We rent laboratory instruments to food and flavour makers, and they come back hard used. We need a bench gantry sampler that takes gas from above samples in closed vials, over a gas chromatograph with an ion mobility detector.

1. Volume and money: 150 a year, at about €30,000 each, with no more than €40,000 of tooling in total.
2. A load of at least 50 vials of 20 mL: 22.5 mm across, 75.5 mm tall, 35 g filled, with 18 mm magnetic steel caps.
3. One result every 10 minutes, each sample first held for 45 minutes at up to 150 °C and shaken at up to 750 rpm. Up to 1 mL of hot gas is injected.
4. A vial goes from any place to any other within 10 seconds.
5. It works on a bench 1,200 mm wide and 900 mm deep, under a shelf at 900 mm. Two people carry it: 40 kg at most.
6. It stands unfenced. No axis may press on a hand with more than 140 N. A stop key must halt everything until reset.
7. Renters change the syringe without tools. Our technicians change the column (15 m × 0.53 mm, coil 116 mm across) and check its joints for leaks with the injector in place.
8. The analyser leaves for calibration and returns without positions being taught again.
9. It runs from our stock of outside power units, 24 V and 36 V at 5 A, and draws 200 W at most in all. Nitrogen comes at up to 6 bar in 3 mm tube.
10. Any radioactive source stays below its licence-exemption limit.
11. It runs day and night in rooms up to 35 °C.
12. It travels by van. Any knocked outer panel can be replaced on its own.

**Design reasoning**

**What the needle has to reach**

A result every 10 minutes after 45 minutes of warming means five samples in the heater and one being exchanged, so the heater gets six places. For the load I take sixty vials. On a square grid of 25.5 mm, six columns need 150 mm of width. Staggered, with columns 22 mm apart and rows at 26 mm, they need 133 mm and still leave 2.5 mm of metal between 23 mm pockets.

The needle must serve the rack, the heater and an injector in the analyser's lid. A carousel beside the analyser would need a pitch circle of about 500 mm, and still a lift and a swing to reach heater and injector. A beam over everything uses the bench better. Its legs stand 777 mm apart and straddle the 449 mm analyser, the rack and the heater. Rack and heater hang from a dovetail under the beam.

From front to back the needle must come 300 mm ahead of the beam. A fixed arm of that length would always stand over the front. I let the whole arm slide, so that the needle draws back to 45 mm from the beam. This costs depth behind, which the bench has.

**Forces on the axes**

X travels 735 mm, Y 255 mm and Z 400 mm. Even at full strokes, one after the other, a transfer is 2 s up, 1.8 s along X at 400 mm/s, 0.9 s along Y at 300 mm/s and 2 s down at 200 mm/s. A screw of 5 mm lead would have to turn at 4,800 rpm over some 800 mm, so I take toothed belts.

The hand limit sets the motor. A flat 36 V servo gives 0.09 N m, 0.16 at peak. Through 16 to 48 teeth and a 20-tooth pulley that is 40 N at the belt, 72 N at peak.

- **X** moves roughly 6 kg; at 3 m/s² that takes 18 N plus friction.
- **Y** moves less.
- **Z** has an 8 N spring reel that carries the slide, so nothing needs a brake. The needle guide's two springs ask 14 N at full stroke.
- **The plunger** has a 0.03 N m motor on a screw of 2 mm lead, which gives 35 N. A 4.6 mm bore over 60 mm makes the 1 mL.
- **The shaker** swings about 0.6 kg on a 1.5 mm radius. At 750 rpm that is 5.6 N. Even acting square to the crank it would ask only 0.008 N m, so the same motor drives it directly.

Each long belt is drawn to 45 N a strand. At peak drive the slack side still keeps 9 N. On X the pulley stands beyond the reduction wheel. With bearings 5 mm apart the near one would take 670 N from this belt; a longer block sets them 23 mm apart and brings it to 215 N. On Y and Z the pulley lies close behind a 12 mm block, and the near bearing takes about 380 N. That is the highest load of this kind, and I want it life-tested.

With the arm fully forward, tower and arm put some 13 N m on the beam. Two size 12 rails, 48 mm apart, turn that into about 140 N a block, against 2.84 kN. The arm's single rail, with blocks 46 mm apart, sees about 300 N at its front block. The beam has a closed front chamber of about 55 × 83 mm with walls of at least 2.5 mm. It twists 0.13 mrad, or 0.05 mm at the needle, before legs and saddle add their share.

**Heater, syringe and lid**

The six-place aluminium block weighs 0.28 kg. Two 30 W cartridges lift it by 130 K in about 9 minutes, before losses. It stands on PEEK spacers over a cool bearer that holds the bearings. The lid has no motor: a bar under the tower pushes it open, and a spring shuts it.

The syringe stands in its own heater on a glass-filled PPS shoe. The renter undoes three thumb screws, a plug and the purge tube. A permanent magnet lifts the vial with 8 N, against 0.35 N of weight, and a coil releases it, so a power cut drops nothing.

**The analyser and its return**

The column lies in a heated dish in a foam-lined oven whose door faces the front panel. The nuts at both column ends, and the one above the union, hang free in the oven for a spanner. The detector is a stack of rings on PTFE insulators. Three springs of about 110 N press it together, so that the O-rings stay tight as the PTFE creeps. The source is 300 MBq of tritium, against an exemption limit of 1 GBq.

One foot has a 13.9 mm spigot in a 14 mm reamed hole beside the injector, and another sits in a slot. Once the lock screw on each side is out, the analyser is lifted 4 mm and slides out to the rear with 25 mm between septum nut and beam. The nut's mouth narrows from 10 to 2 mm and leads the needle.

**How it is made at 150 a year**

The tooling limit rules out a mould for every shell. The terminal's shells and four of its five keys, the socket box and small clips are printed in nylon powder. Beam, arm, spine, legs, clamps and their jaws, the heater's housing and the case's corner trims are aluminium extrusions, whose eight dies are still to be costed. The rail seats are milled with a 1.5 mm shoulder for the rail to lie against. Carriages, the beam's caps and the rack are milled from plate. Covers and the case's panels are laser-cut sheet, and those with folds are bent at an inside radius of one thickness. Rails, motors, belts, bearings, syringe, column, pressure controllers and high-voltage module are bought.

**Cables, assembly and service**

Three drive boards ride in the arm, so only a five-core bus and the purge tube cross the X and Y loops. The Z loop is a flat band, 16 mm wide. The two sheet covers and a bar between them leave 8 mm slots at the beam's back for the carriage's lugs.

The detector is stacked and clamped before its divider is soldered. It goes on the chassis with oven and column, the case is closed round them, and the analyser is set on the finished stand and locked there by a screw on each side. The beam gets its rails, caps, belt and carriage and is clamped on the legs; heater and rack are hung; the arm with its tower is dowelled on; rear cover, guard and terminal follow. The rear cover comes off with the arm in place. The tower's cover lifts off upward by over half a metre, so the machine must first come out from under the shelf.

**Check against the brief**

1. Price and tooling: not costed; pieces, work and dies have to be priced before release. One gear layout for three axes, printed shells, shared clamp sections and the motorless lid serve them.
2. Vials: met, 60; the rearmost places in rack and heater lie only 1 mm inside the needle's travel.
3. Cadence: six places are enough for the warming; whether the column finishes a run within 10 minutes is to be tested. Holding 150 °C in the samples: to be tested; there is no reserve above it. A vial stands 23 mm out of the block and stays cooler than it, so the block must be allowed above 150 °C, and its fuses and the acetal deck checked for that. Shaking: to be tested; the torque is ample, but nothing balances the 5.6 N, so the eccentric may need a counterweight. Injection of 1 mL: met.
4. Transfer: met, 6.7 s plus short ramps.
5. Space: met, about 1,003 × 767 × 778 mm over guard, terminal and arm at the end of its travel. Mass: I allowed 29 kg, and summing the pieces gives nearer 33 kg; met on either figure, to be weighed.
6. Hand force: met for steady pressing, about 72 N, as the reel carries Z's weight; impact to be tested. Standing unfenced: missed, as the needle can still prick a hand once the sprung guide gives way. A switch on the guide must stop Z when it yields higher than a cap or the septum nut; with the needle only 2 mm inside, and skin bulging into the magnet's 8 mm bore, the safe speed for lowering the empty guide has to be worked out. A carried vial covers the needle, so the transfer keeps its time. Stop key: to be tested. If it cut only the sampler's drives and heaters, the analyser would run on. So the controller's latch, which cuts them after 0.4 s of braking and holds until reset, also takes a release signal away from the analyser, whose main board then switches off all but its processor. Ready, start, release and their common make four cores, as many as the trigger cable's plug has poles. Away for calibration, the analyser wears a bridged plug from the box in that cable's place.
7. Syringe: it comes off by hand, as one tool with its heater, but access is to be tested; with the slide run down, the plug ends only 5 mm below the tower's foot, so the cover may have to be raised first, for which the shelf leaves 122 mm. The heater, at up to 150 °C, must cool before the change, as two of the thumb screws stand 1 mm beside it and leave no room for a jacket. A sign on the tower's cover warns of it, and the terminal shows when it can be touched. Column: met, as its 116 mm coil passes the oven's 130 mm opening, but the front panel has to come off by its seven screws; it doesn't swing down.
8. Return without teaching: to be tested, with 0.1 mm of play at the spigot.
9. Power: to be tested. The heaters alone add up to 170 W, so warm-up is staggered: the sampler's 80 W wait until the analyser, with its 90 W, reports ready. Those 80 W and some 17 W for the analyser's electronics then leave 103 W for holding its heat, for the sampler's motors and electronics and for losses, which have to be added up. Gas connections: met; unions and sieve are rated for 10 bar, pressure controllers and purge regulator for the full 6 bar. The drift gas enters through a sieve with 1/8 inch ports, which don't take 3 mm tube, so it has adapters; the lower one ends 30 mm over the bench, where the tube can bend.
10. Source: met, 300 MBq.
11. Day and night: to be tested. I estimate 147 °C at the drive board's bridge under full load in air of 45 °C, against a limit of 125 °C. A room at 35 °C doesn't close that gap, so the controller holds each board's motor current, as a root mean square over 10 s, to 60% of full load. A plain mean would not do, as bursts of 2.5 A for a third of the time would pass it and still heat the bridge like a steady 1.4 A. Even if the bridge's heat fell only in step with the current, its rise of 102 K would drop to 61 K, which makes 106 °C. The agitator's motor, the only one that runs on and on, needs a tenth of its torque. The life of Z's spring reel isn't shown: six strokes for each of 144 results a day make some 315,000 a year, to be set against its maker's figure; if that falls short, the reel must be a longer-lived type or be exchanged in time.
12. Van: missed. The axes have no locks; they need pins, and it has to be worked out where a pin can reach each slide. The analyser's spigots are only 3.5 mm deep and could jump out of their holes, so a screw on each side, in a block on the baseplate, reaches into the case and stays there whenever the machine is carried. Rack, terminal and the tower's cover only rest in their seats, and straps for them go in the box. Panels: met. Glue would make one piece of case side and corner trims, and another of the tower's cover, cap and window, so screws hold them. These are M2, as an M3 head would sink 1.7 mm into sheet of 1.5 mm. Before a case side comes off, lid, floor and two trims must.

The model you get next has neither the guide's switch nor the axes' pins yet, and its release waits for both.

design.py (build123d, millimetres) builds the pieces and their assembly, and ends with product, the parts list, where each made piece names the folder of its shop programs. Its other words: bodies: what moves as one, the first standing still; joins: how the copies of a body hold; joints: a tree, each at 0 in the pose drawn; stops: copies that meet at the end of a range; loops: pins that close a linkage; couples: gears, screws, belts and cables; springs: their two ends; cables: drawn only; order: each copy with the way it comes from, and how far; show: about six seconds of the product at work; along: threaded on before the wire is fixed; carries: the load of its use; yearly: how many are made in a year; spec: the ratings, loads, sizes and flows of such a product; drives: what moves each axis; tools: tool points with their payload. Part 1 of 7:

FILE: design.py
"""Headspace gantry sampler over a gas chromatograph with an ion mobility detector."""

import math
from collections import defaultdict
from typing import NamedTuple

from build123d import *


X, Y, Z = Vector(1, 0, 0), Vector(0, 1, 0), Vector(0, 0, 1)
CUT = Mode.SUBTRACT


def frame(origin, x=X, z=Z):
    return Location(Plane(origin, x_dir=x, z_dir=z))


def facing(origin, z):
    return Location(Plane(origin, z_dir=z))


def about(middle, size):
    return middle - size / 2, middle + size / 2


def grid(us, vs):
    return [(u, v) for u in us for v in vs]


def both(size):
    return -size, size


def on_circle(d, count, start=0):
    return [(d / 2 * math.cos(a), d / 2 * math.sin(a)) for a in (math.radians(start + 360 * k / count) for k in range(count))]


# ---------------------------------------------------------------- sizes

# Threads and screws
PITCH = {2: 0.4, 2.5: 0.45, 3: 0.5, 4: 0.7, 5: 0.8, 6: 1}
CLEARANCE = {2: 2.4, 2.5: 2.9, 2.9: 3.3, 3: 3.4, 4: 4.5, 5: 5.5}
COUNTERBORE = {2: 4.4, 2.5: 5, 2.9: 6.5, 3: 6.2, 4: 8, 5: 9.5}
CAP_HEAD = {2: 3.8, 2.5: 4.5, 3: 5.5, 4: 7, 5: 8.5}
CLINCH_HOLE = {3: 4.2, 4: 5.4}
STANDARD = {"Cap screw": "ISO4762 M", "Button screw": "ISO7380 M", "Countersunk screw": "ISO10642 M", "Set screw": "ISO4026 M", "Tapping screw": "TAPPING "}
CAP, BUTTON, SUNK, SET, TAPPING = STANDARD
LEAD_IN, WASHER_T = 0.3, 0.8
SHEET = 1.5  # covers and carriers, bent at an inside radius of one thickness
BOARD_T, PLUG_L = 1.6, 42

# Gear unit of X, Y and Z: output shaft on the z axis, belt stage above z = 0, motor below
BELT_PITCH, BELT_W, BELT_BACK, BELT_LAND, BELT_TOOTH = 2, 6, 0.38, 0.25, 0.7  # GT2
MOTOR_TEETH, WHEEL_TEETH, DRIVE_TEETH = 16, 48, 20
STAGE_CENTRES = 31.35  # fixed, for the belt of 65 teeth
MM_A_TURN = DRIVE_TEETH * BELT_PITCH
PULLEY_L, PULLEY_HUB, PULLEY_MIDDLE = 16, 7, 11.5
BLOCK_T, BLOCK_W, BLOCK_NOSE, BLOCK_L, BLOCK_SCREWS = 12, 46, 21, 76, 18.5
MOTOR_D, MOTOR_L, MOTOR_SEAT, MOTOR_PILOT, MOTOR_PCD, MOTOR_SHAFT = 42, 26, 5, 16, 26, 5
MOTOR_TORQUE, MOTOR_PEAK = 0.09, 0.16  # N m, at 1.4 and 2.5 A
SHAFT_D, BEARING_D, BEARING_W, SHAFT_FLAT = 6, 15, 5, 0.5  # 696
X_BLOCK_T, X_BLOCK_BOSS = 29, 12  # on X the bearings stand 23 apart
SPACER_L, PULLEY_GAP, SEAT_PRESS, DOWEL_PRESS = 2, 1, 0.01, 0.02
STAGE_TOP = PULLEY_GAP + PULLEY_L
BELT_BEHIND = -BLOCK_T - PULLEY_GAP - PULLEY_MIDDLE  # the long belt's plane on Y and Z
BELT_AHEAD = STAGE_TOP + PULLEY_MIDDLE  # and on X
FORK_L, FORK_BASE, FORK_W, FORK_GAP, FORK_H, FORK_SCREWS, IDLER_PIN = 17, 8.5, 14, 9.5, 18, 6, 5
TAKE_UP = 4  # behind the idler's fork on X and Z: two screws draw the belt to 45 N, and a set screw locks the fork
IDLER_REACH = FORK_L + TAKE_UP
CLAMP_L, CLAMP_FACE, CLAMP_BACK = 20, 7.5, -4
# Miniature ball rails: width, height, hole pitch, screw, counterbore and its depth; block height, width, length, hole pitches along and across
RAIL_12 = dict(w=12, h=8, pitch=25, screw=3, head=6, sink=4.5, top=13, block_w=27, block_l=34.7, along=15, across=20, deep=3.5)
RAIL_7 = dict(w=7, h=4.8, pitch=15, screw=2, head=4.2, sink=2.3, top=8, block_w=17, block_l=22.5, along=8, across=12, deep=2.5)
LAND_W, LAND_T, LAND_STEP, SEAT_STOCK = 14, 7, 0.5, 0.3
SHOULDER_W, SHOULDER_H = 2, 1.5  # each rail is pushed against a milled edge
DOWEL_D, DOWEL_L, DOWEL_PLAY, PIN_D = 4, 10, 0.02, 3
BUFFER_D, BUFFER_T = 10, 3
SENSOR, SENSOR_GAP = (16, 8, 3), 0.8  # to a flat steel target; the sensor is sure up to 2
# Flat cable of the rolling loops, with a cambered steel strip that carries it; on X and Y it holds two power cores, three signal cores and the purge tube
BAND_T, BAND_W, BAND_GRIP, BAND_CLAMP_L, BAND_CLAMP_D, BAND_STRAP_H, BAND_STRAP_BOSS = 1.2, 6, 0.1, 12, 9, 3.2, 11.5
CORE_D = 0.8  # a signal core; a power core and the purge tube are as thick as the band
Z_BAND_LANES = {"magnet": (CORE_D,) * 2, "tool": (CORE_D,) * 4, "purge": (BAND_T,), "motor": (BAND_T,) * 3 + (CORE_D,) * 8}
Z_BAND_W = sum(map(sum, Z_BAND_LANES.values()))
Z_STRAP, Z_STRAP_HOLES = (10, 28, 4.5), both(11)
DRIVE_BOARD, DRIVE_HOLES = (66, 34), [(-29, 13), (29, -13)]
DRIVE_PLUGS = {"bus in": (-16.5, 12), "bus out": (-0.3, 12), "motor": (8, -12), "aux": (-19.75, -12)}
STANDOFF_L = 6
# Round sockets: each has its two keys at an angle of its own, so that no plug fits another socket
CODINGS = {"Round": 180, "Terminal": 135, "Signal": 90, "Supply": 60, "Analyser supply": 110}

TRAVEL = {"X": (-260, 475), "Y": (-253, 2), "Z": (-330, 70), "plunger": (0, 64)}
SPEED = {"X": 400, "Y": 300, "Z": 200, "plunger": 100}

# Stand
BASE_X, BASE_Y, BASE_T = (-300, 511), (22, 360), 4
LEGS_X, LEG_Y = (-283, 494), 244
FOOT_W, FOOT_H, FOOT_Y = 30, 15, (-196, 74)
LEG_W, LEG_D, LEG_H, LEG_WALL, LEG_PORTS = 28, 60, 198, 2.5, 9
CASE_FEET, BASE_WINDOW = grid((40, 409), (60, 325)), ((65, 385), (80, 305))
CASE_FOOT_D, SPIGOT_HOLE, SPIGOT_PLAY, SPIGOT_L = 20, 14, 0.1, 3.5  # the analyser's feet locate it in the baseplate
CASE_LOCK, CASE_LOCK_SIZE = (150, 30), (12, 30, 34)  # y and z of the screw that locks each side of the case, and its block

# X beam: origin at the left end of its lower front edge
BEAM_AT = Pos(-302, 190, 235)
BEAM_L, BEAM_D, BEAM_H, BEAM_CROWN, CAP_T = 827, 88, 92.5, 4.5, 15
BEAM_WALL, BEAM_FLOOR, BEAM_BACK = 2.5, (6, 9), BEAM_D - SHEET
DOVETAIL, DOVETAIL_SLOPE, RIB_W = (24, 72), math.tan(math.radians(30)), 9
BEAM_CORNERS = grid((5.5, 82.5), (4.5, 89))
X_SEAT, X_MIDDLE, X_RAILS, X_RAIL_L, X_BLOCKS = 58, 47.5, 24, 823, both(24)
X_WINDOWS, X_WINDOW_W, X_WINDOW_R = ((-20, 36), (BEAM_L - 32, BEAM_L + 20)), 22, 6  # the web is opened for idler and drive pulley
X_GEAR = frame((BEAM_L - BLOCK_NOSE, 35, X_MIDDLE), -X, Y)
X_BELT = X_GEAR.position.Y + BELT_AHEAD
X_IDLER = frame((IDLER_REACH, X_BELT, X_MIDDLE), X, Y)
X_SENSOR, X_BUFFER = frame((778, BEAM_BACK, 80.5), X, -Y), (74, 63)
X_BAND_Y, X_BAND_Z, X_BAND_FIXED, X_BAND_BEND = 81.75, (11.5, 36.5), 411, 162
CAP_POCKET, BEAM_LAMP, TYPE_PLATE = ((4, 85), (10, 25), 11), (7, 18), ((16, 72), (12, 82), 0.8)
CAP_GROOVE = (about(BEAM_CORNERS[0][0], 3), (9, 84.5), 1)  # in the end face, between the front screws
BEAM_CARRIER_X, BEAM_CARRIER_Y = (515, BEAM_L - BLOCK_L), 50.7
CONTROLLER, CONTROLLER_HOLES = (130, 66), grid(both(61), both(29))
CONTROLLER_PLUGS = {"supply": (-44, -25), "terminal": (-22, -26), "trigger": (-2, -26), "valve": (14, -26), "lamp": (26, -26), "arm bus": (40, -26), "agitator bus": (-44, 26), "X bus": (44, 26)}
CONTROLLER_AT, X_DRIVE = (frame((x, BEAM_CARRIER_Y - STANDOFF_L, 47), X, -Y) for x in (590, 705))
BOX_X, BOX_Z, BOX_D, BOX_SOCKETS, BOX_REGULATOR = (440, 660), (1, 32), 22, (480, 502, 524, 546), 620  # terminal, supply, agitator, trigger
# Clamps under the beam
CLAMP_W, CLAMP_H, CLAMP_Y, HOOK_H, JAW_Y = 28, 18, (25, 76), 5, 14
CLAMP_SIDE_HOLES = (46, 66)
# X carriage: origin under its middle, on the beam's lower front edge
CARRIAGE_X, CARRIAGE_W, CARRIAGE_H, CARRIAGE_T = 306, 84, 75, 6
CARRIAGE_FACE = X_SEAT + RAIL_12["top"]
LUG_X, LUG_H, LUG_LEVELS, LUG_HOLES = (14.5, 30), 6, (X_MIDDLE, X_MIDDLE + X_RAILS), (18, 26.5)
UPRIGHT_Y, UPRIGHT_FOOT, UPRIGHT_TOP, UPRIGHT_ARCH, SADDLE_DOWELS = (90, 104), LUG_LEVELS[0] - LUG_H / 2, 97, (13, 79), (-27, 5.5)
# The lugs run in two slots that a finger can't enter, between two covers and a bar, and stop 15 short of the caps
SLOTS = [about(z, LUG_H + 2) for z in LUG_LEVELS]
SLOT_BAR_Y, SLOT_BAR_Z, SLOT_BAR_LAP = (BEAM_D - 6, BEAM_D), (SLOTS[0][1], SLOTS[1][0]), 10

# Guard
GUARD_X, GUARD_Y, GUARD_Z, GUARD_T, GUARD_R = (-347, 570), (-203, 280), (174, 220), 5, 20
BRACKET_Y, BRACKET_W, BRACKET_T, GUARD_HOLES_Z = 254, 52, 2.5, 197
BRACKETS = [frame((-317, BRACKET_Y, 235)), frame((540, BRACKET_Y, 235), -X)]  # under the outer ends of the caps
BRACKET_REACH = 25

# Y arm: origin in the middle of the lower edge of its profile's front end
ARM_AT = Pos(4, 194, 336)
ARM_L, ARM_W, ARM_H, ARM_CROWN, ARM_WALL = 364, 92, 54, 3.5, 2.5
FRONT_PLATE_T, ARM_CAP_T = 8, 4
ARM_CORNERS = [(-40.25, 49.25), (40.25, 49.25), (40.25, 5.5), (-13.5, 31)]
Y_RAIL_AT, Y_RAIL_L, Y_BLOCKS = frame((-27, ARM_L / 2, 27), Y, -Z), 360, (23.5, 69.5)
Y_GEAR = frame((22.5, ARM_L - BLOCK_L + BLOCK_NOSE, 27.5), Y, X)
Y_BELT = Y_GEAR.position.X + BELT_BEHIND
Y_IDLER, Y_CLAMP_AT = (frame((Y_BELT, y, Y_GEAR.position.Z), Y, X) for y in (15, 36))
Y_TAKE_UP, Y_FORK_T, Y_FORK_PULLS, Y_FORK_LOCKS = 3, 6.5, ((-9.5, 20), (11.5, 41)), ((-7.8, 36), (17.5, 41))  # on either side of the Z rail
ARM_FLOOR_X, ARM_FLOOR_T, ARM_MARK = (11, 43.5), 2, (38, 28)
Y_SENSOR, Y_BUFFERS = frame((15, 14, ARM_FLOOR_T), Y, Z), ((-3, 0, 5.5), (-27, ARM_L, 8))
FLAG_T, FLAG_L, FLAG_REACH, FLAG_TOP, FLAG_SET = 1, 14, 9.5, 16.5, 0.5  # the Y flag, which its slots set up or down
Y_BAND_X, Y_BAND_Z, Y_BAND_FIXED, Y_BAND_BEND = 14.5, (ARM_FLOOR_T + BAND_T / 2, 27), 134, 147.5
SADDLE_Y, SADDLE_Z, SADDLE_TAIL, SADDLE_SIDE = (6, 101), (-4, 3), 107, 10
ARM_CARRIER_X, ARM_CARRIER_FRONT, ARM_CABLE_HOLE, ARM_BUSH_D = 43, 28, (30, 41), 15
CARRIER_LEDGES, CARRIER_LIP, CARRIER_LIP_H = (9, 46), (39.8, 41.3), 1.8  # the carrier slides in between two lips and the arm's wall
TOWER_BOLTS, TOWER_DOWEL_Z, DOWEL_SLOT_L = ((-33, 13), (9, 47)), 28, 5
ARM_BOARDS = [frame((ARM_CARRIER_X - STANDOFF_L, y, 27.5), Y, -X) for y in (65, 143, 221)]  # plunger, Z and Y drives

# Z tower: origin on the needle's line, at the foot of the spine
TOWER_AT = Pos(-12, 143, 228)
SPINE_L, SPINE_X, SPINE_Y, SPINE_LEFT, SPINE_WALL, SPINE_BACK, END_PLATE_T = 536, (-30, 64), (-36, 43), -3, 2, 3, 3
SPINE_BEAD, SPINE_GROOVE, SPINE_SEAM = (37, 45, -28), (42, -33.5, -31), (36, 0.6)
SPINE_CORNERS = [(-25.5, 38.5), (59.5, 38.5), (59.5, -31.5)]
COVER_X, COVER_FRONT, COVER_Z, COVER_SLOPE, COVER_R = (-32, 36), -63, (-2, 550), 4, 2
WINDOW_TOP, WINDOW_RIGHT, WINDOW_T, WINDOW_LAP = 230, 23, 2, 9.5  # the lap is wide enough for screws
Z_RAIL_L, Z_BLOCKS = 484, (351.5, 397.5)
Z_RAIL_AT = frame((17, 36, 4 + Z_RAIL_L / 2), Z, -Y)
Z_GEAR = frame((4, SPINE_Y[1] - SPINE_BACK - BLOCK_NOSE, 512), -Y, X)
Z_BELT = Z_GEAR.position.X + BELT_BEHIND
Z_IDLER = frame((Z_BELT, Z_GEAR.position.Y, IDLER_REACH), Z, X)
SIGHT_HOLE = (14, 421)
Z_SENSOR = frame((SPINE_X[0] + SPINE_WALL, Z_GEAR.position.Y, SIGHT_HOLE[1]), Z, X)  # it sees the belt clamp's screws
PUSHER_X, PUSHER_Y, PUSHER_T = (-30, 31), (31, 41), 7  # opens the agitator's lid
REEL_AT, REEL_D = Pos(31, 3, SPINE_L), 32
Z_BAND_X, Z_BAND_BACK, Z_BAND_FIXED, Z_BAND_BEND = 39.5, SPINE_Y[1] - SPINE_BACK, 285, 460  # its loop stands as an arch
COVER_PIN, COVER_TONGUE, SILL_Z = (28, -45), ((22, 33.5), (-50, -34, -24)), (0.5, 3.5)
X_CENTRES, Y_CENTRES, Z_CENTRES = X_GEAR.position.X - IDLER_REACH, Y_GEAR.position.Y - Y_IDLER.position.Y, Z_GEAR.position.Z - IDLER_REACH

# Head: origin on the needle's line, at the underside of the needle guide
HEAD_Z = 110
SLIDE_X, SLIDE_Y, SLIDE_Z, TOOL_W = (-13, 32), (15, 23), (47, 305), 26
EAR_X, EAR_Z = about(Z_BAND_X, Z_STRAP[1]), about(309, Z_STRAP[0])  # the slide's ear takes the flat cable
CORD_D, CORD_Y, CORD_COIL, CORD_COIL_R, CORD_COIL_Z, CORD_TURNS = 1.2, 16.5, (19, 14), 4, (61, 8), 6.25  # the release coil's twin cord, coiled over the needle guide's stroke
CORD_CLIPS = [frame((x, CORD_Y, z), Y, X) for x, z in ((-SLIDE_X[0], 74), (-SLIDE_X[0], 125), (-SLIDE_X[0], 176), (SLIDE_X[1], 226), (SLIDE_X[1], 270))]  # on the slide's right edge
Z_CLAMP_AT = frame((Z_BELT, Z_GEAR.position.Y, 262), -Z, X)
TOOL_Z, TOOL_FRONT, HEATER_TOP, HEATER_Y = (47, 64), -9, 144, (-8.5, 6.5)
SHELF_TOP, SHELF_BACK, SHELF_W, TOOL_PINS, TOOL_LOCKS, HUB_FLAT = 53, 6.8, 52, [(x, -5) for x in both(15)], both(20), 1.8
SHOE_SEAT, SHOE_WASHERS = SHELF_TOP + 3.5, {"Shoe washer": 0.3, "Conical washer": 0.4}  # under each of the heater's screws
TOOL_SOCKET_AT, THUMB_D, THUMB_H = frame((28.6, SLIDE_Y[0], 226), -X), 12, 7.5
ROD_X, ROD_Y, ROD_D, ROD_TOP, CLIP_T, GUIDE_T, GUIDE_TRAVEL = 8.5, 10.5, 4, 112, 0.6, 9, 38
ROD_PLAY, ROD_CLIP_D, ROD_GROOVE = 0.1, 3.2, (TOOL_Z[1] - 0.05, TOOL_Z[1] + CLIP_T + 0.05)  # DIN 6799
SEAT_T, SEAT_Z, SPRING_Z = 8, (110, 146), (TOOL_Z[1] + CLIP_T, 138)
MAGNET_D, MAGNET_BORE, MAGNET_T, CORD_EXIT = 18, 8, 6, 2
BARREL_D, BARREL_BORE, BARREL_TOP, NEEDLE_D, NEEDLE_TIP = 7.6, 4.6, 137, 0.64, 2  # 1 mL over 60 mm, 23 gauge
RETAINER_Z, RETAINER_THREAD, PURGE_Z, HEATER_BORES = BARREL_TOP + 1.3, 10, 128, 9  # the plunger's last 4 mm uncover the purge port
PURGE_SEAL_D, PURGE_SEAL_Y = 5, (-9, -3.35)
RETAINER_RELIEF = (HEATER_TOP - 1.6, HEATER_TOP + 0.4)
PLUNGER_Z, PLUNGER_TOP, LEAD_X, LEAD = (154, 176), 161, 17, 2
PLUNGER_RAIL_AT, PLUNGER_RAIL_L, PLUNGER_BLOCK = frame((0, SLIDE_Y[0], 198), Z, -Y), 96, -33
LEAD_BRACKET_Z, LEAD_MOTOR_D, LEAD_MOTOR_L, LEAD_MOTOR_TORQUE = (260, 268), 26, 36, 0.03

# Agitator: origin under the middle of the heated block, at the underside of its base
AGITATOR_AT = Pos(-205.5, 131, 60)
HANGER_T = 8
AGITATOR_W, AGITATOR_Y, AGITATOR_BASE_T, AGITATOR_WELL = 96, (-38, 137), 25, 16
HOUSING_W, HOUSING_Y, HOUSING_WALL, DECK_Z, DECK_GAP = 95, (-35, 130), 2.5, (124, 132.8), 2
CHEEK_Y, CHEEK_TOP = (39, 135), 174
AGITATOR_FEET = grid(both(52), (-33, 130))
LID_W, LID_Y, LID_Z, LID_PIN_Y, LID_PIN_D, LID_PIN_SLOT = 84, (-29, 121), (130.6, 132.6), -22, 10, 4
LID_PLATE_W, LID_PLATE_Y, LID_PLATE_T = 68, (-22, 28), 6
LID_TRAVEL, LID_FRAME_T, DECK_WINDOW_W, DECK_WINDOW = 83, 2, 78.6, (-25, 29.5)
ANCHOR_D, ANCHOR_L, ANCHORS_Y, LID_SPRING_Z, LID_SPRING_FLOOR = 3, 6, (35, 118), 128.4, 126.2  # the spring lies under the lid's middle
LID_SPRING_D, LID_SPRING_WIRE, LID_SPRING_FREE = 4.2, 0.4, 57  # 0.7 N shut, 3.4 N open
LID_SPRING_ENDS = [Vector(0, y + way * ANCHOR_D / 2, LID_SPRING_Z) for y, way in zip(ANCHORS_Y, (1, -1))]
LID_SPRING_L = (LID_SPRING_ENDS[1] - LID_SPRING_ENDS[0]).length
ORBIT, SHAKER_Z, SHAKER_FLOOR, SHAKER_SIZE, SHAKER_POCKETS = 1.5, (48, 103), 50.5, (77, 56), grid((-25.5, 0, 25.5), both(13))
BEARER_W, BEARER_Z, HEAT_BREAKS, JACKET_T = 52, (31, 42), grid(both(12.75), both(23.5)), 3
MOUNTS, MOUNT_D, MOUNT_H, MOTOR_PLATE_T, TAIL_PIN_Y = grid(both(33), (-20, 30)), 10, 10, 3, 47
MOTOR_PLATE_Z = AGITATOR_WELL + MOUNT_H
SHAKER_MOTOR_AT, SHAKER_SHAFT_L = Pos(0, ORBIT, MOTOR_PLATE_Z), 20
CRANK_Z, CRANK_D, CRANK_BEARING = (30, 47), 12, 21  # 6801
CARTRIDGE_D, CARTRIDGE_L, SHAKER_HEATERS, SHAKER_SENSOR, SHAKER_SOCKET = 6, 30, both(12.75), 33, (0, HOUSING_Y[1], 70)
AGITATOR_DRIVE = Pos(0, 93, STANDOFF_L + 2)

# Tray: origin in the middle of the holder's lower front edge
TRAY_AT = Pos(-78, -117, 97)
TRAY_W, TRAY_L, TRAY_T, TRAY_TAIL = 136, 321, 20, (126, 381)
RACK_L, RACK_H, RACK_FLOOR = 275, 29, 4
RACK_PINS, RACK_PIN_L, RACK_PIN_DEEP = {4: (-55, 9), 6: (11, 266)}, 12, 7  # unlike in size and place, so that the rack seats one way only
VIAL_POCKET, COLUMN_PITCH, ROW_PITCH, FIRST_ROW = 23, 22, 26, 14
VIALS = [((column - 2.5) * COLUMN_PITCH, FIRST_ROW + (row + (1 - column % 2) / 2) * ROW_PITCH) for column in range(6) for row in range(10)]
LIP_Y, LIP_Z = (-3, 5), (RACK_H - 9, RACK_H - 4)
RACK_SIGHT = ((VIALS[50][0] - 3, LIP_Y[0], RACK_FLOOR), (VIALS[50][0] + 3, LIP_Y[1], RACK_H - 2))  # slot at position 1
VIAL_D, VIAL_H, VIAL_THREAD = 22.5, 75.5, 18  # 20 mL headspace vial

# Terminal: origin in the middle of the lower edge of its back
TERMINAL_AT = Pos(613, 183, 178) * Rot(-15, 0, 0)
TERMINAL_W, TERMINAL_H, TERMINAL_D, TERMINAL_SPLIT, TERMINAL_WALL = 74, 166, 24, 9, 2.5
SCREEN_W, SCREEN_Z = 56, (80, 153)
KEYS, KEY_SIZE, WHEEL_Z, WHEEL_D, ENTER_D = grid(both(17), (56, 68.5)), (21, 10), 31.5, 36, 16
KEY_NAMES, KEY_CORNER, FIELD_W, FIELD_R = ("back key", "left key", "stop key", "right key", "enter key"), (7, 4), 62, 29
KEY_BOARD_Y, KEY_BOARD, KEY_BOARD_Z, TERMINAL_POSTS = -14.5, (66, 154), 86, grid(both(28), (14, 159))
SWITCH_H, BUTTON_D, BUTTON_TOP, KEY_TRAVEL = 3.5, 3.5, 5, (-0.25, 0.4)
HOLDER_T, HOLDER_TOP, TERMINAL_CABLE_Y = 2, 96, -9
TERMINAL_SINK, TERMINAL_SEAT_T = 7, 2  # the screws' heads in its back, and the wall under them
HOOK_W, HOOK_Z = 8, (52, 92)  # T-rib on its back, in the holder's slot

# Analyser: 19-inch case of four rack units; the product's origin is on the floor under its front left corner
CASE_W, CASE_D, CASE_Z = 449, 435, (6, 183)
SIDE_T, TRIM_L, TRIM_W, RETURN_H, CROSS_RAIL = 2, 37, 9, 13, 12
TRIM_FIELD = ((6, TRIM_L - 4), 0.4)  # sunk in the trim's side
PANEL_T, PANEL_Y, PANEL_SCREWS_X, HINGE_SCREWS_X, SKIN_SCREWS_X = 3, 12, (-206.5, 0, 206.5), both(188.5), both(199)
LID_RAIL_Y = 369
CHASSIS_RAILS_Y = (90, 232)  # under the injector, and between oven and cell
CASE_MIDDLE, CASE_LEVEL = CASE_W / 2, sum(CASE_Z) / 2
RAIL_Z = (CASE_Z[0] + SHEET + CROSS_RAIL / 2, CASE_Z[1] - SHEET - CROSS_RAIL / 2)
RAIL_Y = (PANEL_Y + CROSS_RAIL / 2, CASE_D - PANEL_Y - CROSS_RAIL / 2)
DISPLAY_AT, DISPLAY_WINDOW, DISPLAY_SIZE, DISPLAY_HOLES = (311, 86), (138, 104), (153, 118, 11), grid(both(82), both(50))
KNOB_AT, KNOB_D, KNOB_L, USB_AT, POWER_LAMP = (414, 95), 24, 17, (39.5, 59.5), (34.5, 137.5)
CHASSIS_Z, CHASSIS_T = RAIL_Z[0] + CROSS_RAIL / 2, 2
DECK = CHASSIS_Z + CHASSIS_T
MAIN_BOARD, MAIN_HOLES, MAIN_BOARD_AT = (170, 110), [*grid(both(80), both(50)), (5, -50), (5, 38)], Pos(335, 115, CHASSIS_Z + STANDOFF_L + 2)
MAIN_PLUGS = {"front USB": (-60, -48), "lamp": (-46, -48), "display": (-18, -48), "knob": (55, -48), "oven": (-78, -37), "injector": (-78, -22), "line": (-78, -7), "cell": (-78, 8), "amplifier": (-78, 27), "high voltage": (-63, 48),
              "carrier gas": (-47, 48), "drift gas": (-31, 48), "serial 1": (-17, 48), "serial 2": (-5, 48), "trigger": (9, 48), "network": (25, 48), "rear USB": (43, 48), "fan": (78, 30), "supply": (77, 10)}
PROCESSOR_AT = (-20, 0)
CONTROLLERS, CONTROLLER_SIZE = [Pos(x, 290, DECK) for x in (310, 365)], (40, 100, 60)  # carrier and drift gas
HIGH_VOLTAGE_AT, HIGH_VOLTAGE_SIZE = Pos(120, 378, DECK), (90, 45, 25)
# Rear panel
FAN_AT, FAN_SIZE, FAN_T = (385, 125), 60, 25
GAS_PORTS, POWER_SOCKET = [(x, 55) for x in (250, 280, 310, 340)], (395, 55)
DATA_SOCKETS = {"Network socket": ((16, 14, 28), [(255, 120)]), "USB socket pair": ((15, 16, 28), [(310, 135)])}
D_SUBS = {"Serial socket": (25, [(195, 150), (195, 120)]), "Trigger socket": (33.3, [(255, 150)])}  # D-sub shells E and A, by the pitch of their posts
D_SUB_FACE, D_SUB_H, JACK_D, JACK_PITCH, JACK_AF = PANEL_T + 1, 6, 2.85, 0.635, 4.75  # UNC 4-40
SIEVE_X, SIEVE_D, SIEVE_Z, SIEVE_CLIPS, SIEVE_PORT = 80, 48, (60, 200), (80, 150), 30  # each port with its adapter for 3 mm tube
SIEVE_GAP = 10  # off the rear panel, so that the lid's edge passes the sieve with 1 to spare
# Compression fittings for 1/16 inch tube: a port UNF 10-32 with a cone, and an M5 stud whose O-ring lies in a gland under the collar
TUBE_D, COLUMN_D, PORT_D, PORT_PITCH, PORT_DEPTHS, PORT_CONE = 1.6, 0.8, 4.83, 0.794, (3.5, 4, 6.5), (3.2, 2)
FITTING_L, FITTING_AF, FITTING_STUD, FITTING_COLLAR, FITTING_GLAND, FITTING_NUT_Z, UNION_L = 9, 8, 5, (9.5, 1.5), (7.5, 0.75), (2, 6), 14
# Column oven: origin in its middle, on the chassis
OVEN_AT = Pos(105, 125, DECK)
OVEN_W, OVEN_H, OVEN_FOOT, FOAM_T, FOAM_RINGS, FOAM_FRONT, OVEN_ROOM = 170, 102, 14, 20, 3, -79, 130
ROOM_Z, DOOR_LAP, DOOR_SCREWS_X = (FOAM_T, (FOAM_RINGS + 1) * FOAM_T), 14, both(74)  # the door faces the hinged front panel
DRUM_Z, DRUM_D, DRUM_RIM, DRUM_POSTS, DRUM_WELL, COIL_D, COIL_H = (25, 35), 122, 4, on_circle(40, 3), 54, (91, 116), 8
DRUM_BORES = [facing((x, y, sum(DRUM_Z) / 2), (-x, -y, 0)) for x, y in on_circle(DRUM_D, 4, 45)[:2]]  # heater and sensor, from the rim
BUSH_HOLE, LEAD_BUSH_HOLE = 10, 4
OVEN_LEADS = [(56, 56), (-56, 56), (14, -14)]  # heater, sensor, transfer line
UNION_AT = Pos(*OVEN_LEADS[2], 65)
# Injector: origin on its axis, on top of the oven
INJECTOR_AT = Pos(69, 90, DECK + OVEN_H)
INJECTOR_POSTS, INJECTOR_BLOCK, INJECTOR_Z, INJECTOR_BORES = on_circle(36, 3, 90), 46, (10, 55.5), [(13, 7), (-13, 7)]
COLLAR_D, COLLAR_TOP, STEM_D, STEM_TOP, STEM_BOTTOM, CARRIER_PORT_Z = 40, 61.5, 14, 75.5, -23, 46  # the stem's foot hangs in the oven's room
SEPTUM_D, SEPTUM_T, NUT_D, NUT_Z, LID_HOLE = 11, 3, 25, (69.5, 82.5), 50
STEM_RELIEF, NUT_THREAD_TOP, NUT_ROOF = (STEM_TOP - 10, STEM_TOP - 8), NUT_Z[0] + 4.7, STEM_TOP + 0.4  # the septum is squeezed by a fifth
CHAMBER_D, CHAMBER_L, LINER, LINER_Z, SKIRT_D, SKIRT_BOTTOM = 6.5, 58, (4, 3), (STEM_BOTTOM + FITTING_STUD, STEM_TOP - 3.5), 20, -20
PORT_SEAT, PORT_SEAL, PORT_THREAD = 4.8, 0.8, 14  # the carrier gas fitting squeezes its O-ring by a fifth
# Drift cell: along z from the inlet flange's face
CELL_AT = frame((106, 295, 72), Y, X)
RING_D, RING_BORE, RING_T, GRID_T, INSULATOR_T, INSULATOR_BORE = 30, 15, 1.5, 0.3, 5.5, 18
SEAL_BORE, SEAL_CORD, GLAND, TAB_W, TAB_R, TAB_ANGLE = 24, 1.5, 1.2, 12, 18.5, 30
GATE_GAP, GATE_CORD = 0.5, 0.7  # a foil spacer parts the shutter's grids, with a thin O-ring round it
# Two rings of the reaction region, the shutter's two grids, the drift rings, the aperture grid and an earthed ring: 98 mm from shutter to collector
STACK = ["ring"] * 2 + ["gate"] + ["ring"] * 13 + ["grid", "ring"]
STACK_T = {"ring": RING_T, "gate": 2 * GRID_T + GATE_GAP, "grid": GRID_T}
STACK_Z = [sum(STACK_T[kind] + INSULATOR_T for kind in STACK[:k]) for k in range(len(STACK))]
CELL_L, FARADAY_FACE = STACK_Z[-1] + RING_T + GLAND, 7.2
CELL_D, FLANGE_T, SHIELD_BORE, SLEEVE_D, SLEEVE_L, TIE_ROD_L = 60, 14, 56, 8, 165.5, 215  # the rods take their nuts while springs and O-rings are still free
TIE_CIRCLE = RING_D + SLEEVE_D + 0.2  # the rods' sleeves centre the stack, and the top one clocks it
TIE_RODS = on_circle(TIE_CIRCLE, 3, 90)
NECK_L, CELL_SPRING_D, CELL_SPRING_WIRE, CELL_SPRING_L, CELL_SPRING_FREE = 12, 12.5, 1.8, 20, 29  # 110 N each
SPRING_END, SPRING_PLATE_T, TIE_NUT_H = -NECK_L - FLANGE_T - CELL_SPRING_L, 1, 3.2
CELL_END = SPRING_END - 6
INLET_D, INLET_END, INLET_THREAD, SOURCE_D, SOURCE_L = 20, CELL_END - 4, 10, 20, 5
HIGH_VOLTAGE_HOLES = [on_circle(d, 1, angle)[0] for d, angle in ((34.6, TAB_ANGLE), (34.6, 180 - TAB_ANGLE), (49, TAB_ANGLE + 13))]  # first ring, pulsed grid, second grid
EXHAUST_PORT, DRIFT_GAS_ANGLE, DRIFT_GAS_R, DRIFT_GAS_PORT = (0, -6), 30, 6.3, Vector(CELL_D / 2 - 1, 0, -8.5)  # the port lies on a milled flat
COLLECTOR = frame((0, 0, CELL_L), -X, -Z) * Rot(0, 0, DRIFT_GAS_ANGLE)
CELL_BRACKET_T, CELL_FOOT = 2.5, DECK + MOUNT_H - CELL_AT.position.Z
AMPLIFIER, AMPLIFIER_HOLES, AMPLIFIER_PLUG, AMPLIFIER_POST = (46, 40), [(-13, 0), (13, 0)], (0, 14), 20
CAN_W, CAN_T, CAN_POST = 52, 1, 12
TRANSFER_D, TRANSFER_BEND = 10, 18
TRANSFER_WAY = [(OVEN_AT * Pos(*OVEN_LEADS[2], OVEN_H + z)).position for z in (1, 27)] + [(CELL_AT * Pos(p)).position for p in ((-60, 78.5, -89), (0, 0, -89), (0, 0, INLET_END - 10))]


# ---------------------------------------------------------------- features


def outline(points):
    """A face through corners (u, v), or (u, v, radius) where they are rounded."""
    corners = []
    for before, here, after in zip(points[-1:] + points[:-1], points, points[1:] + points[:1]):
        p, radius = Vector(*here[:2]), here[2] if len(here) > 2 else 0
        back, on = (Vector(*before[:2]) - p).normalized(), (Vector(*after[:2]) - p).normalized()
        half = math.radians(back.get_angle(on)) / 2
        reach, rise = radius / math.tan(half), radius / math.sin(half) - radius
        corners.append((p + back * reach, p + (back + on).normalized() * rise, p + on * reach) if radius else (p, None, p))
    edges = []
    for (start, middle, end), following in zip(corners, corners[1:] + corners[:1]):
        if middle is not None:
            edges.append(Edge.make_three_point_arc(start, middle, end))
        if (following[0] - end).length > 1e-6:
            edges.append(Edge.make_line(end, following[0]))
    return Face(Wire(edges))


def oblong(u, v, r=0):
    return [(u[0], v[0], r), (u[1], v[0], r), (u[1], v[1], r), (u[0], v[1], r)]


def prism(along, points, reach, mode=Mode.ADD):
    """Extrudes an outline along X (corners in y, z), Y (x, z) or Z (x, y) from one coordinate to another."""
    plane = Plane.YZ if along == X else Plane.XZ if along == Y else Plane.XY
    extrude((plane * outline(points)).moved(Location(along * reach[0])), amount=reach[1] - reach[0], dir=along, mode=mode)


def slab(x, y, z, r=0, along=Z, mode=Mode.ADD):
    """A box between three pairs of coordinates; its edges that run along one axis may be rounded."""
    u, v, reach = (y, z, x) if along == X else (x, z, y) if along == Y else (x, y, z)
    prism(along, oblong(u, v, r), reach, mode)


def turn(profile, places=((0, 0, 0),), way=Z, mode=Mode.ADD):
    """Revolves an outline of (radius, height) about the given way, at each place."""
    solid = Solid.revolve(Plane.XZ * outline(profile), 360, Axis.Z)
    add([solid.moved(facing(place, way)) for place in places], mode=mode)


def boss(places, way, d, height, mode=Mode.ADD):
    add([Solid.make_cylinder(d / 2, height, Plane(place, z_dir=way)) for place in places], mode=mode)


def drill(places, way, d, depth, lead_in=0.0):
    r = d / 2
    mouth = [(r + lead_in, 0), (r, lead_in)] if lead_in else [(r, 0)]
    turn([(0, 0), *mouth, (r, depth), (0, depth)], places, way, CUT)


def blind(places, way, d, depth):
    """A hole that ends in the point of a twist drill."""
    turn([(0, 0), (d / 2, 0), (d / 2, depth), (0, depth + 0.3 * d)], places, way, CUT)


def tap(places, way, d, depth, pitch=None):
    """A blind tapped hole: the thread, and the drilled core beyond it."""
    pitch = pitch or PITCH[d]
    core, end = round(d - pitch, 1) / 2, depth + 1.6 * pitch
    turn([(0, 0), (d / 2, 0), (d / 2, depth), (core, depth), (core, end), (0, end + 0.36 * core)], places, way, CUT)


def fold(along, path, t, reach, r=None):
    """A strip of bent sheet: path is one of its faces, and the metal lies to the left of it."""
    r, points = r or t, [Vector(*p) for p in path]
    ways = [(b - a).normalized() for a, b in zip(points, points[1:])]
    right, left = [], []
    for p, before, after in zip(points, ways[:1] + ways, ways + ways[-1:]):
        q, bend = p + Z.cross(before + after) * (t / (1 + before.dot(after))), round(before.cross(after).Z, 6)
        right.append((p.X, p.Y, 0 if not bend else r + t * (bend > 0)))
        left.append((q.X, q.Y, 0 if not bend else r + t * (bend < 0)))
    prism(along, right + left[::-1], reach)


def hexagon(across_flats):
    return on_circle(across_flats / math.cos(math.radians(30)), 6)


class Screws(NamedTuple):
    """A pattern of like screws: where their heads bear, the way they are driven, and how much they clamp before the thread starts."""

    kind: str
    d: float
    length: float
    places: list
    way: Vector
    grip: float

    def at(self, depth):
        return [Vector(place) + self.way * depth for place in self.places]

    def moved(self, location):
        return self._replace(places=[(location * Pos(place)).position for place in self.places], way=turned_by(location, self.way))

    def clear(self, sunk=0.0, depth=None):
        """Cuts the clearance holes, with their countersinks, or with counterbores so deep."""
        r, depth = CLEARANCE[self.d] / 2, depth or self.grip
        if self.kind == SUNK:
            head = [(0, 0), (1.13 * self.d, 0), (r, 1.13 * self.d - r)]
        elif sunk:
            head = [(0, -sunk), (COUNTERBORE[self.d] / 2, -sunk), (COUNTERBORE[self.d] / 2, 0), (r, 0)]
        else:
            head = [(0, 0), (r, 0)]
        turn([*head, (r, depth), (0, depth)], self.places, self.way, CUT)

    def tap(self, through=0.0):
        """Cuts the threads: blind, or through a wall so thick."""
        if through:
            drill(self.at(self.grip), self.way, self.d, through)
        else:
            tap(self.at(self.grip), self.way, self.d, self.length - self.grip + 1.5 * PITCH[self.d])

    def clinch(self, t):
        drill(self.at(self.grip), self.way, CLINCH_HOLE[self.d], t)

    def threads(self, depth):
        """These threads as a bought part lists them."""
        return [thread(self.d, PITCH[self.d], a, b) for a, b in zip(self.at(self.grip), self.at(self.grip + depth))]


def turned_by(location, way):
    return (location * Pos(way)).position - location.position


def listed(vector):
    return [round(v, 4) for v in Vector(vector)]


def thread(d, pitch, start, end, male=False):
    return {"male": male, "d": d, "pitch": pitch, "from": listed(start), "to": listed(end)}


# ---------------------------------------------------------------- screw patterns


def rail_holes(rail, length):
    count = int((length - 0.8 * rail["w"]) // rail["pitch"]) + 1
    return [rail["pitch"] * (k - (count - 1) / 2) for k in range(count)]


def rail_screws(rail, length):
    grip = rail["h"] - rail["sink"]
    return Screws(CAP, rail["screw"], 8 if rail is RAIL_12 else 6, [(x, 0, grip) for x in rail_holes(rail, length)], -Z, grip)


def block_screws(rail, blocks, length):
    grip = length - rail["deep"] + 0.5
    holes = [(block + x, y) for block in blocks for x, y in grid(about(0, rail["along"]), about(0, rail["across"]))]
    return Screws(CAP, rail["screw"], length, [(x, y, rail["top"] + grip) for x, y in holes], -Z, grip)


def motor_screws(length, grip):
    return Screws(SUNK, 3, length, [(x, y, grip) for x, y in on_circle(MOTOR_PCD, 3)], -Z, grip)


def gear_screws(kind, length, grip, end):
    """Into the gear block's nose (end -1) or tail (end 1)."""
    x = -BLOCK_NOSE + BLOCK_L * (end > 0) + end * grip
    return Screws(kind, 3, length, [(x, y, -BLOCK_T / 2) for y in both(BLOCK_SCREWS)], X * -end, grip)


def fork_screws(kind, length, wall):
    """Through an end plate and across the take-up."""
    return Screws(kind, 3, length, [(-IDLER_REACH - wall, y, 0) for y in both(FORK_SCREWS)], X, wall + TAKE_UP)


def fork_lock(length, wall):
    """Tapped through the end plate, it bears on the fork's back."""
    return Screws(SET, 3, length, [(-FORK_L - length, 0, 0)], X, length - TAKE_UP - wall)


def board_screws(holes):
    return Screws(BUTTON, 3, 6, [(x, y, BOARD_T) for x, y in holes], -Z, BOARD_T)


def pulley_screw(bore):
    return Screws(SET, 3, 4, [(0, bore / 2 - SHAFT_FLAT + 4, PULLEY_HUB / 2)], -Y, 0)


def sensor_screw(wall):
    return Screws(SUNK, 2, 4 if wall < 2 else 5, [(0, 0, -wall)], Z, wall)


def strap_screw(wall):
    return Screws(TAPPING, 2.9, 13, [(0, 9.5, -wall)], Z, wall)


def z_strap_screws(kind, length, wall):
    return Screws(kind, 3, length, [(0, y, -wall) for y in Z_STRAP_HOLES], Z, wall)


MOTOR_AT = Pos(STAGE_CENTRES, 0, -MOTOR_SEAT)
GEAR_MOTOR_SCREWS = motor_screws(8, MOTOR_SEAT).moved(MOTOR_AT)
CLAMP_SCREWS = Screws(CAP, 3, 12, [(x, 0, -0.2) for x in both(5.5)], Z, CLAMP_FACE + 0.2)
BAND_SCREW = Screws(CAP, 3, 10, [(0, 5.5, 6)], -Y, 5.5)


FOOT_SCREWS = Screws(SUNK, 4, 12, [(0, y, -BASE_T) for y in (FOOT_Y[0] + 25, FOOT_Y[1] - 25)], Z, BASE_T)
LEG_SCREWS = Screws(CAP, 5, 20, [(0, y, 5.5) for y in both(LEG_PORTS)], Z, FOOT_H - 5.5)
LEG_TOP_SCREWS = Screws(CAP, 5, 25, [(0, y, FOOT_H + LEG_H + CLAMP_H - 5.5) for y in both(LEG_PORTS)], -Z, CLAMP_H - 5.5)
LEG_CLAMP_AT = Pos(0, BEAM_AT.position.Y - LEG_Y, FOOT_H + LEG_H + CLAMP_H)
JAW_SCREW = Screws(CAP, 5, 16, [(0, JAW_Y + 5, -7)], Y, CLAMP_Y[0] - JAW_Y - 5)
CAP_SCREWS = [Screws(CAP, 3, 20, [(x - way * 11.5, y, z) for y, z in BEAM_CORNERS], X * way, 11.5) for x, way in ((0, 1), (BEAM_L, -1))]
COVER_SCREWS = [Screws(BUTTON, 3, 6, [(BEAM_L / 2 + x, BEAM_D, z) for x in (-375, -200, 0, 375)], -Y, SHEET) for z in (4.5, 89)]
SLOT_BAR_SCREWS = Screws(SUNK, 3, 12, [(x, BEAM_D, sum(SLOT_BAR_Z) / 2) for x in about(BEAM_L / 2, BEAM_L + SLOT_BAR_LAP)], -Y, SLOT_BAR_Y[1] - SLOT_BAR_Y[0])
X_RAIL_AT = [frame((BEAM_L / 2, X_SEAT, X_MIDDLE + z), X, Y) for z in both(X_RAILS)]
X_BLOCKS_AT = [CARRIAGE_X - BEAM_L / 2 + x for x in X_BLOCKS]
X_BLOCK_SCREWS = [block_screws(RAIL_12, X_BLOCKS, 6).moved(frame((0, X_SEAT, X_MIDDLE + z), X, Y)) for z in both(X_RAILS)]
X_CLAMP_AT = frame((0, X_BELT, X_MIDDLE), -X, Y)
X_GEAR_SCREWS = gear_screws(CAP, 12, 7, -1).moved(X_GEAR)
X_FORK_SCREWS, X_FORK_LOCK = fork_screws(CAP, 20, CAP_T - 5.5).moved(X_IDLER), fork_lock(12, CAP_T).moved(X_IDLER)
BEAM_CARRIER_SCREWS = gear_screws(BUTTON, 6, SHEET, 1).moved(X_GEAR)
X_BAND_CLAMPS = frame((X_BAND_FIXED, BEAM_BACK, X_BAND_Z[0]), -X), frame((0, CARRIAGE_FACE + CARRIAGE_T, X_BAND_Z[1]), -X, -Z)  # on the rear cover, and on the carriage
X_FLAG = facing((0, BEAM_BACK - SENSOR[2] - SENSOR_GAP - 2.8, X_SENSOR.position.Z), Y)  # under the head of a hexagon bolt, which a nut locks
UPRIGHT_DOWELS = [Vector(x, UPRIGHT_Y[0], LUG_LEVELS[1]) for x in both(LUG_HOLES[0])]
UPRIGHT_SCREWS = Screws(CAP, 3, 20, [(side * x, UPRIGHT_Y[1], z) for side in both(1) for x, z in (*grid(LUG_HOLES, LUG_LEVELS[:1]), (LUG_HOLES[1], LUG_LEVELS[1]))], -Y, UPRIGHT_Y[1] - UPRIGHT_Y[0])
SADDLE_SCREWS = [Screws(CAP, 5, length, [(x, sum(UPRIGHT_Y) / 2, z)], Z, UPRIGHT_TOP - z) for x, z, length in ((-35, UPRIGHT_FOOT + 5, 60), (-3, UPRIGHT_ARCH[1], 25))]
TOP_DOWELS = [Vector(x, sum(UPRIGHT_Y) / 2, UPRIGHT_TOP) for x in SADDLE_DOWELS]
BOX_SCREWS = Screws(CAP, 3, 8, [(x, BEAM_D + 4, sum(BOX_Z) / 2) for x in (BOX_X[0] + 8, BOX_X[1] - 8)], -Y, 4)
BRACKET_SCREWS = Screws(BUTTON, 4, 8, [(CAP_T / 2, y, -BRACKET_T) for y in both(8)], Z, BRACKET_T)


def guard_screws(length, grip):
    return Screws(BUTTON, 4, length, [(-BRACKET_REACH - grip, y, GUARD_HOLES_Z - BEAM_AT.position.Z) for y in both(17)], X, grip)


def side_screws(side, length=16):
    """Through a hanger of 8 mm into the side of a module clamp."""
    return Screws(SUNK, 4, length, [(side * (CLAMP_W / 2 + 8), y, -CLAMP_H / 2) for y in CLAMP_SIDE_HOLES], X * -side, 8)


Y_BLOCKS_AT = [y - ARM_L / 2 for y in Y_BLOCKS]
Y_BLOCK_SCREWS = block_screws(RAIL_12, Y_BLOCKS_AT, 12).moved(Y_RAIL_AT)
ARM_FRONT_SCREWS = Screws(SUNK, 3, 16, [(x, -FRONT_PLATE_T, z) for x, z in ARM_CORNERS], Y, FRONT_PLATE_T)
ARM_CAP_SCREWS = Screws(SUNK, 3, 12, [(x, ARM_L + ARM_CAP_T, z) for x, z in ARM_CORNERS], -Y, ARM_CAP_T)
Y_GEAR_SCREWS = gear_screws(SUNK, 8, ARM_CAP_T, 1).moved(Y_GEAR)
Y_FORK_SCREWS = Screws(SUNK, 3, 20, [(x, -FRONT_PLATE_T, z) for x, z in Y_FORK_PULLS], Y, FRONT_PLATE_T + Y_TAKE_UP)
Y_FORK_LOCK = Screws(SET, 3, 10, [(x, Y_TAKE_UP - 10, z) for x, z in Y_FORK_LOCKS], Y, 10 - Y_TAKE_UP - FRONT_PLATE_T)
ARM_CARRIER_SCREWS = Screws(SUNK, 3, 8, [(32.5, ARM_L + ARM_CAP_T, z) for z in (16, 27)], -Y, ARM_CAP_T)

ARM_CARRIER_LOCKS = Screws(SET, 3, 6, [(41.9, y, CARRIER_LEDGES[0] + 0.4 - 6) for y in (ARM_CARRIER_FRONT + 6, 200)], Z, ARM_FLOOR_T + 6 - CARRIER_LEDGES[0] - 0.4)  # they jam it against the upper ledge
ARM_FLOOR_SCREWS = Screws(SUNK, 3, 6, [(40.25, ARM_L / 2 + y, 0) for y in (-140, 0, 140)], Z, ARM_FLOOR_T)
Y_BAND_CLAMP, Y_BAND_STRAP = frame((SADDLE_SIDE, Y_SENSOR.position.Y, Y_BAND_Z[1]), Y, -Z), frame((Y_BAND_X, Y_BAND_FIXED, ARM_FLOOR_T), -Y)
Y_FLAG_SCREWS = Screws(BUTTON, 3, 5, [(SADDLE_SIDE + FLAG_T, y, 12.8) for y in about(Y_SENSOR.position.Y + 1, 7)], -X, FLAG_T)
TOWER_SCREWS = Screws(CAP, 4, 10, [(x, -FRONT_PLATE_T - SPINE_BACK, z) for x, z in grid(*TOWER_BOLTS)], Y, SPINE_BACK)
TOWER_DOWELS = [Vector(x, -FRONT_PLATE_T - SPINE_BACK, TOWER_DOWEL_Z) for x in TOWER_BOLTS[0]]
ARM_IN_TOWER = TOWER_AT.inverse() * ARM_AT
CARRIAGE_IN_ARM = ARM_AT.inverse() * BEAM_AT * Pos(CARRIAGE_X, 0, 0)
SPINE_SCREWS = [Screws(SUNK, 3, 10, [(x, y, z) for x, y in SPINE_CORNERS], Z * way, END_PLATE_T) for z, way in ((-END_PLATE_T, 1), (SPINE_L + END_PLATE_T, -1))]
Z_BLOCKS_AT = [z - Z_RAIL_AT.position.Z for z in Z_BLOCKS]
Z_BLOCK_SCREWS = block_screws(RAIL_12, Z_BLOCKS_AT, 8).moved(Pos(0, 0, -HEAD_Z) * Z_RAIL_AT)
Z_GEAR_SCREWS = gear_screws(SUNK, 8, SPINE_BACK, -1).moved(Z_GEAR)
Z_FORK_SCREWS, Z_FORK_LOCK = fork_screws(SUNK, 14, END_PLATE_T).moved(Z_IDLER), fork_lock(8, END_PLATE_T).moved(Z_IDLER)
Z_BAND_STRAPS = frame((Z_BAND_X, Z_BAND_BACK, Z_BAND_FIXED), Z, -Y), frame((Z_BAND_X, SLIDE_Y[0], sum(EAR_Z) / 2), Z, -Y)  # on the spine, and on the slide
Z_STRAP_SCREWS = [z_strap_screws(*screw).moved(place) for screw, place in zip(((SUNK, 8, SPINE_BACK), (CAP, 12, SLIDE_Y[1] - SLIDE_Y[0])), Z_BAND_STRAPS)]
CORD_CLIP_SCREW = Screws(CAP, 2, 6, [(3.5, 0, 2.4)], -Z, 2.4)
PUSHER_SCREWS = Screws(SUNK, 3, 10, [(x, sum(PUSHER_Y) / 2, -END_PLATE_T - PUSHER_T) for x in (-10, 26.5)], Z, PUSHER_T)
REEL_SCREWS = Screws(SUNK, 3, 8, [(0, y, END_PLATE_T) for y in both(12)], -Z, END_PLATE_T)
COVER_CAP_SCREWS = [Screws(SUNK, 2, 8, places, way, SHEET) for places, way in (([(x, COVER_FRONT, SPINE_L + END_PLATE_T + 3) for x in (-20, 22)], Y), ([(COVER_X[0], 20, SPINE_L + END_PLATE_T + 3)], X))]
WINDOW_SCREWS = Screws(SUNK, 2, 8, [(x, COVER_FRONT, z) for x, z in (*grid([WINDOW_RIGHT + WINDOW_LAP / 2], (20, 125, WINDOW_TOP + WINDOW_LAP / 2)), (-20, WINDOW_TOP + WINDOW_LAP / 2))], Y, SHEET + WINDOW_T)
TOOL_SCREWS, SEAT_SCREWS = (Screws(CAP, 3, 12, [(x, SLIDE_Y[1] - 3.5, z) for x in both(3.7)], -Y, 4.5) for z in (sum(TOOL_Z) / 2, SEAT_Z[1] - 3.5))
HEATER_SCREWS = Screws(CAP, 2, 12, [(x, y, SHOE_SEAT - sum(SHOE_WASHERS.values())) for x, y in grid(both(HEATER_BORES), (-4.4, 2.4))], Z, TOOL_Z[1] - SHOE_SEAT + sum(SHOE_WASHERS.values()))
TOOL_THUMB_SCREW = Screws(CAP, 3, 16, [(x, 0, TOOL_Z[1]) for x in TOOL_LOCKS], -Z, TOOL_Z[1] - SHELF_TOP)
TOOL_SOCKET_SCREW = Screws(CAP, 2, 8, [(0, 3.5, 14)], -Y, 3.5)
ROD_SCREWS = Screws(SUNK, 2, 8, [(x, ROD_Y, 0) for x in both(ROD_X)], Z, 3)
PLUNGER_BLOCK_SCREWS = block_screws(RAIL_7, [PLUNGER_BLOCK], 12).moved(PLUNGER_RAIL_AT)
PLUNGER_THUMB_SCREW = Screws(CAP, 3, 6, [(0, -8.25, PLUNGER_TOP - 3)], Y, 0)
NUT_SET_SCREW = Screws(SET, 3, 3, [(LEAD_X, -7.5, PLUNGER_Z[1] - 7)], Y, 0)
LEAD_BRACKET_SCREWS = Screws(CAP, 3, 35, [(LEAD_X + x, -14, sum(LEAD_BRACKET_Z) / 2) for x in both(10)], Y, SLIDE_Y[0] + 14)
LEAD_MOTOR_SCREWS = Screws(CAP, 2, 8, [(LEAD_X, y, LEAD_BRACKET_Z[1] - 5) for y in both(9.5)], Z, 5)


def clamps_at(origin, inside):
    """The two clamps of a module, against the inner faces of its hangers, and the side on which each is screwed."""
    beam = (origin.inverse() * BEAM_AT).position
    return [(Pos(side * (inside - CLAMP_W) / 2, beam.Y, beam.Z), side) for side in both(1)]


AGITATOR_CLAMPS, TRAY_CLAMPS = clamps_at(AGITATOR_AT, AGITATOR_W), clamps_at(TRAY_AT, TRAY_TAIL[0])
CHEEK_X, HANGER_X = (AGITATOR_W + HANGER_T) / 2, (TRAY_TAIL[0] + HANGER_T) / 2
CHEEK_SCREWS = Screws(CAP, 3, 30, [(x, y, 4.5) for x, y in grid(both(CHEEK_X), (60, 120))], Z, AGITATOR_BASE_T - 4.5)
DECK_SCREWS = [Screws(SUNK, 3, 16, [(side * (CHEEK_X + HANGER_T / 2), y, DECK_Z[0] + 3.3) for y in (52, 120)], X * -side, HANGER_T) for side in both(1)]
LID_FRAME_SCREWS = Screws(CAP, 2, 8, [(side * x, y, DECK_Z[1] - 6) for side in both(1) for x, y in ((42.5, -30.5), (45, 62), (45, 110))], Z, 6)
LID_PLATE_SCREWS = Screws(SUNK, 2, 8, [(x, y, LID_Z[1] + LID_PLATE_T) for x, y in grid(both(26), (-16, 14))], -Z, LID_PLATE_T)
TRAY_SCREWS = [Screws(SUNK, 4, 20, [(side * (HANGER_X + HANGER_T / 2), TRAY_L + y, TRAY_T / 2) for y in (10, 50)], X * -side, HANGER_T) for side in both(1)]
SHAKER_MOTOR_SCREWS = motor_screws(6, MOTOR_PLATE_T).moved(SHAKER_MOTOR_AT)
MOUNT_SCREWS = Screws(BUTTON, 4, 6, [(x, y, MOTOR_PLATE_Z + MOTOR_PLATE_T) for x, y in MOUNTS], -Z, MOTOR_PLATE_T)
CRANK_SCREW = Screws(SET, 3, 4, [(0, ORBIT - MOTOR_SHAFT / 2 + SHAFT_FLAT - 4, CRANK_Z[1] - 3)], Y, 0)
BEARER_SCREWS = Screws(CAP, 3, 20, [(x, y, BEARER_Z[0] + 3.5) for x, y in HEAT_BREAKS], Z, SHAKER_Z[0] - BEARER_Z[0] - 3.5)
TAIL_SCREWS = Screws(CAP, 3, 12, [(x, SHAKER_SIZE[1] / 2 + 6, sum(BEARER_Z) / 2) for x in both(20)], -Y, 6)
LID_PIN_SCREW = Screws(SUNK, 3, 8, [(0, LID_PIN_Y, LID_Z[0])], Z, LID_Z[1] - LID_Z[0])
TERMINAL_SCREWS = Screws(TAPPING, 2.9, 13, [(x, -TERMINAL_SINK, z) for x, z in TERMINAL_POSTS], -Y, -TERMINAL_SINK - KEY_BOARD_Y)
KEY_BOARD_AT = frame((0, KEY_BOARD_Y, KEY_BOARD_Z), -X, Y)
KEY_BOARD_HOLES = [(-x, z - KEY_BOARD_Z) for x, z in TERMINAL_POSTS]
WHEEL_AT = frame((0, KEY_BOARD_Y, WHEEL_Z), X, -Y)


CROSS_RAIL_L = CASE_W - 2 * (SHEET + SIDE_T)
CROSS_RAILS = [frame((CASE_MIDDLE, y, z), X * (way * up), Z * up) for y, way in zip(RAIL_Y, (1, -1)) for z, up in zip(RAIL_Z, (-1, 1))] + [Pos(CASE_MIDDLE, LID_RAIL_Y, RAIL_Z[1])]
CHASSIS_RAILS = [frame((CASE_MIDDLE, y, RAIL_Z[0]), -X, -Z) for y in CHASSIS_RAILS_Y]
RAIL_END_SCREWS = [Screws(SUNK, 3, 10, [(side * (CROSS_RAIL_L / 2 + SIDE_T), 0, 0)], X * -side, SIDE_T) for side in both(1)]
TRIM_SCREWS = Screws(SUNK, 2, 4, [(0, 30, z) for z in both((RAIL_Z[1] - RAIL_Z[0]) / 2)], X, SHEET)
CASE_LOCKS = [Pos(-8, CASE_LOCK[0], BASE_T), frame((CASE_W + 8, CASE_LOCK[0], BASE_T), -X)]
CASE_LOCK_SCREWS = Screws(SUNK, 4, 12, [(0, y, -BASE_T) for y in both(9)], Z, BASE_T)
CASE_LOCK_PIN = Screws(CAP, 5, 20, [(-CASE_LOCK_SIZE[0] / 2, 0, CASE_LOCK[1] - BASE_T)], X, 0)
